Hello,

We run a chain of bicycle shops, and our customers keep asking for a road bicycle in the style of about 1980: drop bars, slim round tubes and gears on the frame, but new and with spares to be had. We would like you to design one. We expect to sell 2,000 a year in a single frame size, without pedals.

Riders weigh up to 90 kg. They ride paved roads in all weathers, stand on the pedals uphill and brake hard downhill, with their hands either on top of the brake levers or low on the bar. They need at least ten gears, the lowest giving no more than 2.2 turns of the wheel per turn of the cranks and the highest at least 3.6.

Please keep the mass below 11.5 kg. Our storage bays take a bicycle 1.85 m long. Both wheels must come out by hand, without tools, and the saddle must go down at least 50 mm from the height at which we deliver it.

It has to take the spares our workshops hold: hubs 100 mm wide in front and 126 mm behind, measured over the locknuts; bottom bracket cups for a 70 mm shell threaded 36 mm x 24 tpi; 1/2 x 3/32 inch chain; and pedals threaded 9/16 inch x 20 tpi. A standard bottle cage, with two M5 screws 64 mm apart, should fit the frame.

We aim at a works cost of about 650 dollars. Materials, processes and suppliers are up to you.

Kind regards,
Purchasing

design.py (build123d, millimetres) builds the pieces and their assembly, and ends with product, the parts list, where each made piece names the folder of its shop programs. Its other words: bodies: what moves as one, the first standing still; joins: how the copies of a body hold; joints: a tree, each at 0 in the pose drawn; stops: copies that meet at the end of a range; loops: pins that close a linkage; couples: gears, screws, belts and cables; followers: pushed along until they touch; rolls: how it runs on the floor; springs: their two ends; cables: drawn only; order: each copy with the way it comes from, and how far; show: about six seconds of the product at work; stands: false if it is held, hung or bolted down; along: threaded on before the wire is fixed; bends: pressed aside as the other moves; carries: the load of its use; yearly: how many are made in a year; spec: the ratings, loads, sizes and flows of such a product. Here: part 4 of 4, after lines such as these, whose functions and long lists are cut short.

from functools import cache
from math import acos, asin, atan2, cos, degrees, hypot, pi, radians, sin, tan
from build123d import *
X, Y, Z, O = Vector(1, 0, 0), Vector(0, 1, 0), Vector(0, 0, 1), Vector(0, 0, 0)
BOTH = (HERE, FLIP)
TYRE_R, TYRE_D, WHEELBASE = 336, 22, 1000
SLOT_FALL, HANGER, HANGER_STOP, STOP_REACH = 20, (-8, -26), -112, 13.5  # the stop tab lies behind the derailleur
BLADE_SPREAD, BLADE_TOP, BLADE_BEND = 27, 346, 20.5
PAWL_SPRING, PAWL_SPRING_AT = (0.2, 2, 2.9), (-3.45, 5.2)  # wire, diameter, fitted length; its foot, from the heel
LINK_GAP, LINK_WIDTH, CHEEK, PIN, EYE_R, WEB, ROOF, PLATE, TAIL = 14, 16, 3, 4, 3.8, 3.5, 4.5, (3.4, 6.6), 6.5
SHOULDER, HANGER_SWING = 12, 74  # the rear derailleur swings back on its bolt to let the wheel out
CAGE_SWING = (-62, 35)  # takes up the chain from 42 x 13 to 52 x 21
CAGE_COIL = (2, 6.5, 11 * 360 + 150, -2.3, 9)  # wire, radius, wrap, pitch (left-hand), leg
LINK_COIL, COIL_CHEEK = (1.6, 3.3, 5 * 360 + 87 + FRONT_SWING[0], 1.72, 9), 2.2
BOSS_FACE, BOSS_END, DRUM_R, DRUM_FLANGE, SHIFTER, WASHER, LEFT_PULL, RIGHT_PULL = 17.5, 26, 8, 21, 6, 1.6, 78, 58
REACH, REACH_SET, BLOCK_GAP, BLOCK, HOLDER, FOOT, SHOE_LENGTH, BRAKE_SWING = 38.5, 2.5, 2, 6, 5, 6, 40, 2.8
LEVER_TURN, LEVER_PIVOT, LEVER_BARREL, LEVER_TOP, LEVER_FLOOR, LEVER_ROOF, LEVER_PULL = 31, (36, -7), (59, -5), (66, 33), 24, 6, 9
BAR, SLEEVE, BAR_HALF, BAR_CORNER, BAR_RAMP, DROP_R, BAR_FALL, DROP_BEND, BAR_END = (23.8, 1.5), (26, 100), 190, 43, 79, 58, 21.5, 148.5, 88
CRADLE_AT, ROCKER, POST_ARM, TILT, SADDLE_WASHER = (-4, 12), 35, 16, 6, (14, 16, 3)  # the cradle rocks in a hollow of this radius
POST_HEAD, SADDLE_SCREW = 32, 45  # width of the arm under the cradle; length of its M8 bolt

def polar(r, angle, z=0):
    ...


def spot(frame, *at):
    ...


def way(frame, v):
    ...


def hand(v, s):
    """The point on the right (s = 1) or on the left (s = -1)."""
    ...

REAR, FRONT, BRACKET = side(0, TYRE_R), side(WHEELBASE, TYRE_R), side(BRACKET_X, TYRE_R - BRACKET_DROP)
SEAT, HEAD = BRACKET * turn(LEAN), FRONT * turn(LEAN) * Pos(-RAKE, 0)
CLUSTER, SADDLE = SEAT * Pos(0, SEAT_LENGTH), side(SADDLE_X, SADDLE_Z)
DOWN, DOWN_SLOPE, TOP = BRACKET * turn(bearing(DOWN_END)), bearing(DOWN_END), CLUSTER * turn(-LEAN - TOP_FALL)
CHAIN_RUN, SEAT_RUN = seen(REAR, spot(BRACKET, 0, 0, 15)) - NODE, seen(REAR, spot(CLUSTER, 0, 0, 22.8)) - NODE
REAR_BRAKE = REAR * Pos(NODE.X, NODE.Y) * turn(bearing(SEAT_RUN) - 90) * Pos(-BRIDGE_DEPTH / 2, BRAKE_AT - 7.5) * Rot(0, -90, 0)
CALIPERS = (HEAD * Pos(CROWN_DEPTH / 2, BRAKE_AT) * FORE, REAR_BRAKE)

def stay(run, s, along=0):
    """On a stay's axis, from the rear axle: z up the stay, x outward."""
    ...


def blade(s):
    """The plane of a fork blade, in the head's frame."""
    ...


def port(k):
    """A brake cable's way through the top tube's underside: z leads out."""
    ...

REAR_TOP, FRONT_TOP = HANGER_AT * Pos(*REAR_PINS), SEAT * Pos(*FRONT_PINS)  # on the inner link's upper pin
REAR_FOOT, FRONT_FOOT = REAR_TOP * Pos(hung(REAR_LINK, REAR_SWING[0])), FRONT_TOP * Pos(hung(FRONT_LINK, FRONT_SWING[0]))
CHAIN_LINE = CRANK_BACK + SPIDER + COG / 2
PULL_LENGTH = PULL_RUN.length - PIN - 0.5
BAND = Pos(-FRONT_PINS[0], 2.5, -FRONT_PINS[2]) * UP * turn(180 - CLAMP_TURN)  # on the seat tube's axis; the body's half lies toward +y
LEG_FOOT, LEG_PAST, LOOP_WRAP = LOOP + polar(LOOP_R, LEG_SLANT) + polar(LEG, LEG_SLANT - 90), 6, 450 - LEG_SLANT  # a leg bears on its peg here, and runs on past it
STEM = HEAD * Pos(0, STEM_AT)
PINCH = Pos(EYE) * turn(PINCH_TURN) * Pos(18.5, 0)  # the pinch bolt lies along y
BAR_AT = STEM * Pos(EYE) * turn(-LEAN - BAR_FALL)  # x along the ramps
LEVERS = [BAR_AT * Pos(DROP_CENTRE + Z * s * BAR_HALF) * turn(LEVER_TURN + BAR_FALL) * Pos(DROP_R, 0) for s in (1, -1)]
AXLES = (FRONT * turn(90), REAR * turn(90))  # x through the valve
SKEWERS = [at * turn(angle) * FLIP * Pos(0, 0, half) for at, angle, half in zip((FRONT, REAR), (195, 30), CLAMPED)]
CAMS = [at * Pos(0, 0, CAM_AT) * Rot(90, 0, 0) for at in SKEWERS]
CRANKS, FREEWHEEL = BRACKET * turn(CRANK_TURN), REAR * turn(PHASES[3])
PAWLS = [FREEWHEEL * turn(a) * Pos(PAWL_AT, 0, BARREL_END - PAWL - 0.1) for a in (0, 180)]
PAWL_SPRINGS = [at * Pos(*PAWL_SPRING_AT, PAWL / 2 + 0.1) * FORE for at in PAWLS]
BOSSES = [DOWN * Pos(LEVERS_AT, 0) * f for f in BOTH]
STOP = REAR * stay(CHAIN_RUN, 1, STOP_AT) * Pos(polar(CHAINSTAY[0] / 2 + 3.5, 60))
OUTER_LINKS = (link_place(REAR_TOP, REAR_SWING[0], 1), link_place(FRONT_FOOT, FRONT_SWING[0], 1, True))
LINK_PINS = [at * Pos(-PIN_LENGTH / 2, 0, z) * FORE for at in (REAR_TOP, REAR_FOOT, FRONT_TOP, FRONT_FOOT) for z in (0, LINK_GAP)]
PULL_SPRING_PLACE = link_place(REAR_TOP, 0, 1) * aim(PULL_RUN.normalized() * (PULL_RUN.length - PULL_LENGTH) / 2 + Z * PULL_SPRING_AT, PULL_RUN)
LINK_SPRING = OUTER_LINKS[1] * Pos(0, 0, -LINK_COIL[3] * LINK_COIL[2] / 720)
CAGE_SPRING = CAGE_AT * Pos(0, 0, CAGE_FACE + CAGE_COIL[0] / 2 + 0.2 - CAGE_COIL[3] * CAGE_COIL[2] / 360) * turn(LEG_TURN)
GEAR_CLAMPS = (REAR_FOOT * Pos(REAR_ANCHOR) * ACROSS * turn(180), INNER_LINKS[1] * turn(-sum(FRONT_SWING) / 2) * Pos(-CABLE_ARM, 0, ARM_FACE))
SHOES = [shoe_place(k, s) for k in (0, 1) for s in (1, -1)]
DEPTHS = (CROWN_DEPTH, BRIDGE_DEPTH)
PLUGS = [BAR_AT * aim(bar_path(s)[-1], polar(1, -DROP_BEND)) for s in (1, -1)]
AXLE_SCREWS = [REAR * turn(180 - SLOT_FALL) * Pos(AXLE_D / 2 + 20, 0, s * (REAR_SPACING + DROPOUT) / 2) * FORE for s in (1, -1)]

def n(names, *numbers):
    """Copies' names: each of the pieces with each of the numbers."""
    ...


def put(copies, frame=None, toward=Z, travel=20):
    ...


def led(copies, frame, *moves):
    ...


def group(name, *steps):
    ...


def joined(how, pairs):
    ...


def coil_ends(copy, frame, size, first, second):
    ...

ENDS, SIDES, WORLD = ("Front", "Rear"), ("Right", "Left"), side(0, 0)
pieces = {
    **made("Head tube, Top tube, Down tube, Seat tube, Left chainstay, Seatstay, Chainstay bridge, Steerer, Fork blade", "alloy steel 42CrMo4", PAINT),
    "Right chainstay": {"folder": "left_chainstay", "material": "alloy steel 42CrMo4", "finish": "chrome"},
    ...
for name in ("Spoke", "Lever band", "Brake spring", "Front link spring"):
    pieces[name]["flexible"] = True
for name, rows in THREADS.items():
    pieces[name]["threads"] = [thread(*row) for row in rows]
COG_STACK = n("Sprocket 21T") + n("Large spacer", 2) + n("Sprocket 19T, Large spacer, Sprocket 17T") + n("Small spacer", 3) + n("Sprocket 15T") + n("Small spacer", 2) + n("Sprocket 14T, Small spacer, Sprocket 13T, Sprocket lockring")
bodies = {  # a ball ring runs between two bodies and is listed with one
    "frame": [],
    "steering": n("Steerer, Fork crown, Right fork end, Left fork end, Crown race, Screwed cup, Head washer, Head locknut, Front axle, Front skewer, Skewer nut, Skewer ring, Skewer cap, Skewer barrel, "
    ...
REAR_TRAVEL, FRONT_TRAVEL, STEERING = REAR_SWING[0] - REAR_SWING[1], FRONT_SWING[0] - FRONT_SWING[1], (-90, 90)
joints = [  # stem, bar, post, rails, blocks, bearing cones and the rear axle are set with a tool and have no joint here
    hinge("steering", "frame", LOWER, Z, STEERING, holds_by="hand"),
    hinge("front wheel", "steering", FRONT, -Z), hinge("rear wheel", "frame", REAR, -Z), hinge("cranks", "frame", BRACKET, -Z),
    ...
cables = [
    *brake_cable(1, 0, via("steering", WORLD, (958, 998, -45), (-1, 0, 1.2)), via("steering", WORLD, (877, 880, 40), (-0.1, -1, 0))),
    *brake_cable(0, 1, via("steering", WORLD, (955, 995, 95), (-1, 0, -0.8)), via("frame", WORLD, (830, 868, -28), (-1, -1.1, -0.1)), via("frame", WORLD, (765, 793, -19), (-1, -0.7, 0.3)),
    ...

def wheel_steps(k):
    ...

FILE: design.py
def skewer_steps(k):
    return [group(f"skewer {k}", put(n("Skewer lever", k)), put(n("Skewer barrel", k), CAMS[k - 1], Z, 14), put(n(f"{ENDS[k - 1]} skewer"), SKEWERS[k - 1], -Z, 12), put(n("Skewer cap", k), SKEWERS[k - 1], -Z, 170)),
            put([f"@skewer {k}"], SKEWERS[k - 1], Z, 170), put(n("Skewer nut", k), AXLES[k - 1], Z, 18), {"put": n("Skewer ring", k), "in_place": "opened"}]

def brake_steps(k):
    at, shoes = CALIPERS[k - 1], (2 * k - 1, 2 * k)
    steps = [put(n(f"{ENDS[k - 1]} centre bolt")), put(n("Brake spring", k), at, Y, 40), *[put(n(name, k), at, Z, 30) for name in ("Anchor arm", "Arm shim", "Adjuster arm", "Brake washer", "Dome nut", "Brake cable washer", "Brake cable screw")]]
    steps += [put(n("Brake cable nut", k), at, -Z, 9)]
    steps += [group(f"adjuster {k}", put(n("Adjuster", k)), put(n("Adjuster nut", k), at, -Y, 16)), put([f"@adjuster {k}"], at, Y, 15)]
    for i in shoes:
        steps += [group(f"shoe {i}", put(n("Shoe holder", i)), put(n("Brake block", i), SHOES[i - 1], -Z, SHOE_LENGTH)), put(n("Shoe washer", i), SHOES[i - 1], -X, 4), put([f"@shoe {i}"], SHOES[i - 1], -X, 4), put(n("Shoe screw", i), SHOES[i - 1], X, 14)]
    return [group(f"caliper {k}", *steps), put([f"@caliper {k}"], at, Z, DEPTHS[k - 1] + 11), put(n("Brake washer", k + 2), at, -Z, 11), put(n("Brake nut", k), at, -Z, 9)]


def lever_steps(k):
    at = LEVERS[k - 1]
    return [{"put": n("Lever band", k), "in_place": "opened"}, put(n("Band nut", k), at, Y, 11), put(n("Lever body", k), at, X, 20), put(n("Band screw", k), at, X, 45),
            group(f"blade {k}", put(n("Lever blade", k)), put(n("Cable barrel", k), at, Z, 11)), put([f"@blade {k}"], at, X, 40), put(n("Lever pin", k), at, Z, 24),
            {"put": n(f"{SIDES[k - 1]} tape"), "in_place": "wound"}, {"put": n("Hood", k), "in_place": "opened"}, put(n("Bar plug", k), PLUGS[k - 1], Z, 14)]  # the hood is stretched on


def gear_clamp(k):
    return [put(n(name, k), GEAR_CLAMPS[k - 1], Z, 8) for name in ("Clamp washer", "Gear cable screw")]


def pins(*numbers):
    return [put(n("Link pin", k), LINK_PINS[k - 1], Z, 24) for k in numbers]


STAYS = [(REAR * stay(CHAIN_RUN, s), REAR * stay(SEAT_RUN, s)) for s in (1, -1)]
order = [
    put(n("Bracket shell")), put(n("Seat tube"), SEAT, Y, 35), put(n("Down tube"), DOWN, X, 35), put(n("Lower lug"), DOWN, X, 60),
    group("top", put(n("Top tube")), put(n("Seat lug"), TOP, -X, 50), put(n("Upper lug"), TOP, X, 50)), put(["@top"], SEAT, Y, 50), put(n("Head tube"), HEAD, Y, 155),
    *[step for k, (s, (chain, seat)) in enumerate(zip(SIDES, STAYS), 1) for step in (
        put(n(f"{s} chainstay"), chain, -Z, 22), put(n(f"{s} dropout"), chain, -Z, 14), led(n("Seatstay", k), seat, Z * 11, X * 40), led(n("Stay cap", k), seat, Z * 11, X * 40), put(n("Lever boss", k), BOSSES[k - 1], Z, 10))],
    put(n("Chainstay bridge"), REAR, -hand(CHAIN_RUN, 0).normalized(), 60), put(n("Brake bridge"), REAR_BRAKE, -Y, 60), put(n("Bottle boss", 1, 2), DOWN, Y, 10), put(n("Cable stop"), STOP, Y, 10),
    *[put(n("Cable port", k + 1), TOP * port(k), Z, 42) for k in (0, 1)], put(n("Bottle screw", 1, 2), DOWN, Y, 12), put(n("Axle screw", 1, 2), AXLE_SCREWS[0], Z, 22),
    put(n("Fixed cup"), BRACKET, Z, 16), group("spindle", put(n("Spindle")), put(n("Bracket ball ring", 1), BRACKET, Z, 35), put(n("Bracket ball ring", 2), BRACKET, -Z, 35)),
    put(["@spindle"], BRACKET, -Z, 100), put(n("Adjustable cup"), BRACKET, -Z, 38), put(n("Bracket lockring"), BRACKET, -Z, 25),
    put(n("Lower cup"), HEAD, -Y, 12), put(n("Upper race"), HEAD, Y, 12),
    group("fork", put(n("Fork crown")), put(n("Steerer"), HEAD, Y, 22),
          *[step for k, s in ((1, 1), (2, -1)) for step in (put(n("Fork blade", k), HEAD * blade(s), -Y, 24), put(n(f"{SIDES[k - 1]} fork end"), HEAD * blade(s), polar(-1, 90 + BLADE_BEND), 14))],
          put(n("Crown race"), HEAD, Y, 195), put(n("Head ball ring", 1), HEAD, Y, 195)),
    put(["@fork"], HEAD, -Y, 195), put(n("Head ball ring", 2), HEAD, Y, 26), *[put(n(name), HEAD, Y, 26) for name in ("Screwed cup", "Head washer", "Head locknut")],
    group("front wheel", *wheel_steps(0)), put(["@front wheel"], HEAD, -Y, 60), *skewer_steps(1),
    group("freewheel", put(n("Freewheel inner body")), put(n("Inner ball ring"), REAR, Z, 35), *[step for k, at in enumerate(PAWLS, 1) for step in (put(n("Pawl spring", k), at, X, 6), led(n("Pawl", k), at, Y * 0.5, (0.3, 1.2), (6, 6)))],
          *[put([copy], REAR, Z, 36) for copy in n("Freewheel outer body, Outer ball ring, Freewheel cone") + COG_STACK]),
    group("rear wheel", *wheel_steps(1), put(["@freewheel"], REAR, Z, 45)), led(["@rear wheel"], REAR, polar(7.7, -SLOT_FALL), Y * -80), *skewer_steps(2),
    *brake_steps(1), *brake_steps(2),
    group("chainset", put(n("Right crank")), {**put(n("Outer chainring"), CRANKS, -Y, 100), "turn": {"at": spot(CRANKS, 0, -96, CHAIN_LINE), "axis": way(CRANKS, X), "angle": 90}},
          put(n("Inner chainring"), BRACKET, -Z, 10), put(n("Chainring nut", 1, 2, 3, 4, 5), BRACKET, -Z, 12), put(n("Chainring bolt", 1, 2, 3, 4, 5), BRACKET, Z, 10)),
    put(["@chainset"], BRACKET, Z, 22),
    group("cage", put(n("Outer cage plate")), put(n("Cage pivot, Cage peg"), REAR, Z, 10), put(n("Pulley", 1, 2), REAR, -Z, 12), put(n("Pulley bush", 1, 2), REAR, -Z, 12),
          put(n("Inner cage plate"), REAR, -Z, 10), put(n("Pulley screw", 1, 2), REAR, -Z, 22), put(n("Pulley nut", 1, 2), REAR, Z, 8)),
    group("rear derailleur", put(n("Rear outer link")), put(n("Upper knuckle"), OUTER_LINKS[0], -X, 25), put(n("Rear inner link"), REAR_TOP, -Y, 12), put(n("Rear link spring"), PULL_SPRING_PLACE, Z, 45), *pins(1, 2),
          put(n("Lower knuckle"), REAR_TOP, -Y, 12), *pins(3, 4), put(n("Short limit screw, Long limit screw"), OUTER_LINKS[0], X, 20), put(n("Limit nut", 1, 2), OUTER_LINKS[0], X, 6), *gear_clamp(1),
          put(n("Stop peg"), REAR, -Z, 16), put(n("Cage spring"), REAR, -Z, 32), put(["@cage"], REAR, -Z, 40), put(n("Pivot washer"), REAR, Z, 6), put(n("Pivot screw"), REAR, Z, 10)),
    put(["@rear derailleur"], REAR, Z, 40), put(n("Hanger bolt"), REAR, Z, 26),
    group("front derailleur", put(n("Front outer link")), put(n("Front link spring"), OUTER_LINKS[1], -X, 12), put(n("Front carrier"), SEAT, -Y, 14), put(n("Front inner link"), SEAT, -Z, 20), *pins(7, 8),
          put(n("Front derailleur body"), SEAT, Y, 16), *[put(n("Link pin", k), SEAT, -X, 24) for k in (5, 6)], put(n("Flush limit screw") + n("Long limit screw", 2), OUTER_LINKS[1], X, 20), put(n("Limit nut", 3), OUTER_LINKS[1], X, 6),
          *gear_clamp(2), put(n("Front cage"), SEAT, -Y, 10), put(n("Cage screw", 1, 2), SEAT, -Y, 20), put(n("Tail spacer"), SEAT, -Y, 15), put(n("Tail screw"), SEAT, Z, 18), put(n("Tail nut"), SEAT, -Z, 6)),
    led(["@front derailleur"], FRONT_TOP * BAND, Y * 2, Z * 12, Y * 40), put(n("Front derailleur cap"), FRONT_TOP * BAND, -Y, 120), put(n("Clamp screw", 1, 2), FRONT_TOP * BAND, -Y, 120),
    put(n("Left crank"), BRACKET, -Z, 22), *[put(n("Crank bolt", k), BRACKET * f, Z, 26) for k, f in enumerate(BOTH, 1)],
    {"put": n("Chain"), "in_place": "threaded"},
    *[put(n(name, k), at, Z, 12) for k, at in enumerate(BOSSES, 1) for name in ("Friction washer", "Shift lever", "Lever washer", "Wave washer", "Thumb screw")],
    group("bar", put(n("Handlebar")), {"put": n("Stem"), "along": "Handlebar-1"}, *[led(n("Bar sleeve", k), BAR_AT, Z * 72, Y * s * 15) for k, s in ((1, 1), (2, -1))], put(n("Pinch bolt"), STEM * PINCH, Y, 22),
          put(n("Expander bolt"), HEAD, Y, 145), put(n("Expander cone"), HEAD, -Y, 18), *lever_steps(1), *lever_steps(2)),
    put(["@bar"], HEAD, Y, 90),
    put(n("Seat post"), SEAT, Y, 90), put(n("Pinch bolt", 2), SEAT, Z, 22), put(n("Cradle"), SADDLE, Y, 10),
    group("saddle", put(n("Rail clamp")), put(n("Right rail, Left rail"), SADDLE, -Y, 65), put(n("Saddle shell"), SADDLE, Y, 60), put(n("Saddle pad"), SADDLE, Y, 75)),
    put(["@saddle"], SADDLE, Y, 30), put(n("Saddle washer"), SADDLE, -Y, 5), put(n("Saddle bolt"), SADDLE, -Y, SADDLE_SCREW + 1),
]

product = {
    "name": "Steel road bicycle", "yearly": 2000, "pieces": pieces, "bodies": bodies, "joints": joints, "cables": cables, "order": order,

    "joins": [
        # frame and fork are brazed with brass by torch; the head tube's second reaming, after brazing, is left out
        *joined("solder", "Head tube + Upper lug, Head tube + Lower lug, Top tube + Upper lug, Top tube + Seat lug, Down tube + Lower lug, Down tube + Bracket shell, Seat tube + Bracket shell, "
                "Seat tube + Seat lug, Right chainstay + Bracket shell, Left chainstay + Bracket shell, Right chainstay + Right dropout, Left chainstay + Left dropout, Seatstay + Right dropout, "
                "Seatstay-2 + Left dropout, Stay cap + Seatstay, Stay cap-2 + Seatstay-2, Stay cap + Seat lug, Stay cap-2 + Seat lug, Chainstay bridge + Right chainstay, Chainstay bridge + Left chainstay, "
                "Brake bridge + Seatstay, Brake bridge + Seatstay-2, Lever boss + Down tube, Lever boss-2 + Down tube, Bottle boss + Down tube, Bottle boss-2 + Down tube, Cable port + Top tube, "
                "Cable port-2 + Top tube, Cable stop + Right chainstay, Steerer + Fork crown, Fork blade + Fork crown, Fork blade-2 + Fork crown, Fork blade + Right fork end, Fork blade-2 + Left fork end"),
        *joined("weld", "Cage pivot + Outer cage plate"), *joined("linked", "Skewer ring + Skewer nut, Skewer ring-2 + Skewer nut-2"),
        *joined("press", "Lower cup + Head tube, Upper race + Head tube, Crown race + Steerer, Hub cup + Front hub, Hub cup-2 + Front hub, Hub cup-3 + Rear hub, Hub cup-4 + Rear hub, Right crank + Spindle, "
                "Left crank + Spindle, Stop peg + Lower knuckle, Cage peg + Outer cage plate, Bar plug + Handlebar, Bar plug-2 + Handlebar, "
                "Lever pin + Lever body, Lever pin-2 + Lever body-2, Brake spring + Front centre bolt, Brake spring-2 + Rear centre bolt"),
        *[[f"Link pin-{k + 1}", n("Upper knuckle, Lower knuckle, Front derailleur body, Front carrier")[k // 2], "press"] for k in range(8)],
        *joined("glue", "Tyre + Rim, Tyre-2 + Rim-2, Saddle pad + Saddle shell, Right rail + Saddle shell, Left rail + Saddle shell, Bar sleeve + Handlebar, Bar sleeve-2 + Handlebar, "
                "Right tape + Handlebar, Left tape + Handlebar, Rim sleeve + Rim, Rim sleeve-2 + Rim-2"),
        # a skewer's rod is set in its barrel with high-strength thread-lock, so that only the nut turns
        *joined("glue", "Front skewer + Skewer barrel, Rear skewer + Skewer barrel-2"),
        *[[*n("Brake block, Shoe holder", k), "press"] for k in (1, 2, 3, 4)],
        # the cone spreads the slit quill inside the steerer, and the lever bands are drawn tight by their screws
        *joined("clamp", "Stem + Steerer, Stem + Bar sleeve, Stem + Bar sleeve-2, Seat post + Seat tube, Lever band + Handlebar, Lever band-2 + Handlebar, Front derailleur body + Seat tube, Front derailleur cap + Seat tube"),
    ],
    "loops": [{"between": ["rear inner link", "lower knuckle"], "at": REAR_FOOT.position, "axis": way(REAR_FOOT, X)},
              {"between": ["front outer link", "front cage"], "at": spot(FRONT_FOOT, 0, 0, LINK_GAP), "axis": way(FRONT_FOOT, X)}],
    "couples": [
        # the chain drives the freewheel, and its pawls the wheel; only 52 x 13 is coupled
        *[{"follows": joint, "drive": "cranks", "between": [copy, "Outer chainring-1"], "belt": "Chain-1", "crossed": joint == "guide pulley"} for joint, copy in (("rear wheel", "Sprocket 13T-1"), ("guide pulley", "Pulley-1"), ("tension pulley", "Pulley-2"))],
        {"follows": "lower knuckle", "drive": "right shifter", "ratio": REAR_TRAVEL / RIGHT_PULL, "cable": True},
        {"follows": "front shift", "drive": "left shifter", "ratio": FRONT_TRAVEL / LEFT_PULL, "cable": True},
        # the wire pulls one arm and the housing pushes the other, and they share the stroke
        *[{"follows": f"{end.lower()} {arm.lower()}", "drive": f"{SIDES[2 - k].lower()} brake lever", "ratio": BRAKE_SWING / LEVER_PULL, "cable": True}
          for k, end in enumerate(ENDS, 1) for arm in ("Anchor arm", "Adjuster arm")]],
    "followers": [{"joint": f"pawl {k}", "between": [f"Pawl-{k}", "Freewheel outer body-1"], "toward": -1} for k in (1, 2)],
    "stops": [
        {"joint": "lower knuckle", "at": 0, "between": n("Short limit screw, Upper knuckle")}, {"joint": "lower knuckle", "at": REAR_TRAVEL, "between": n("Long limit screw, Rear inner link")},
        {"joint": "front shift", "at": 0, "between": ["Long limit screw-2", "Front inner link-1"]}, {"joint": "front shift", "at": FRONT_TRAVEL, "between": n("Flush limit screw, Front carrier")},
        *[{"joint": "upper knuckle", "at": at, "between": n("Upper knuckle, Right dropout")} for at in (0, HANGER_SWING)],
        *[{"joint": "saddle", "at": at, "between": n("Saddle bolt, Seat post")} for at in (-TILT, TILT)],
        *[{"joint": "cage", "at": at, "between": n("Stop peg, Outer cage plate")} for at in CAGE_SWING],
        *[{"joint": f"{s.lower()} brake lever", "at": 0, "between": n("Lever blade, Lever body", k)} for k, s in enumerate(SIDES, 1)],
        *[{"joint": f"{end.lower()} {arm} arm", "at": BRAKE_SWING, "between": [f"Brake block-{2 * k - i}", f"Rim-{k}"]} for k, end in enumerate(ENDS, 1) for i, arm in enumerate(("adjuster", "anchor"))],
        *[{"joint": f"{end.lower()} skewer", "at": at, "between": [f"Skewer lever-{k}", f"{end} skewer-1"]} for k, end in enumerate(ENDS, 1) for at in (0, 180)]],
    "springs": [
        *[{"copy": f"Pawl spring-{k}", "from": ["rear wheel", at.position], "to": [f"pawl {k}", spot(at, 0, 0, PAWL_SPRING[2])]} for k, at in enumerate(PAWL_SPRINGS, 1)],
        {"copy": "Rear link spring-1", "from": ["upper knuckle", PULL_SPRING_PLACE.position], "to": ["lower knuckle", spot(PULL_SPRING_PLACE, 0, 0, PULL_LENGTH)]},
        coil_ends("Front link spring-1", LINK_SPRING, LINK_COIL, "front outer link", "front cage"),
        coil_ends("Cage spring-1", CAGE_SPRING, CAGE_COIL, "lower knuckle", "cage"),
        *[{"copy": f"Brake spring-{k}", "from": [f"{end.lower()} adjuster arm", spot(at, LEG_FOOT - X * 2 * LEG_FOOT.X)], "to": [f"{end.lower()} anchor arm", spot(at, LEG_FOOT)]} for k, (end, at) in enumerate(zip(ENDS, CALIPERS), 1)]],
    # the chain is drawn as one piece in top gear; its links follow the cages
    "bends": [["Chain-1", copy] for copy in n("Front cage, Outer cage plate, Inner cage plate, Cage pivot") + n("Pulley", 1, 2)],
    "rolls": {"along": X, "wheels": [["front wheel", "Tyre-1"], ["rear wheel", "Tyre-2"]], "driven_by": "rear wheel"},
    "stands": False, "carries": [{"on": ["Saddle pad-1"], "newtons": 1000}],  # it has no stand: the rider balances it
    "show": [{"move": {"cranks": 360}, "seconds": 3, "steady": True}, {"move": {"left brake lever": LEVER_PULL, "right brake lever": LEVER_PULL}, "seconds": 0.7},
             {"move": {"left brake lever": 0, "right brake lever": 0, "steering": 30}, "seconds": 1}, {"move": {"steering": 0, "freewheel": 180}, "seconds": 1.3}],
    "spec": {"size": [WHEELBASE + 2 * TYRE_R, 2 * BAR_HALF + 27, 1030], "grams": 10200},
}
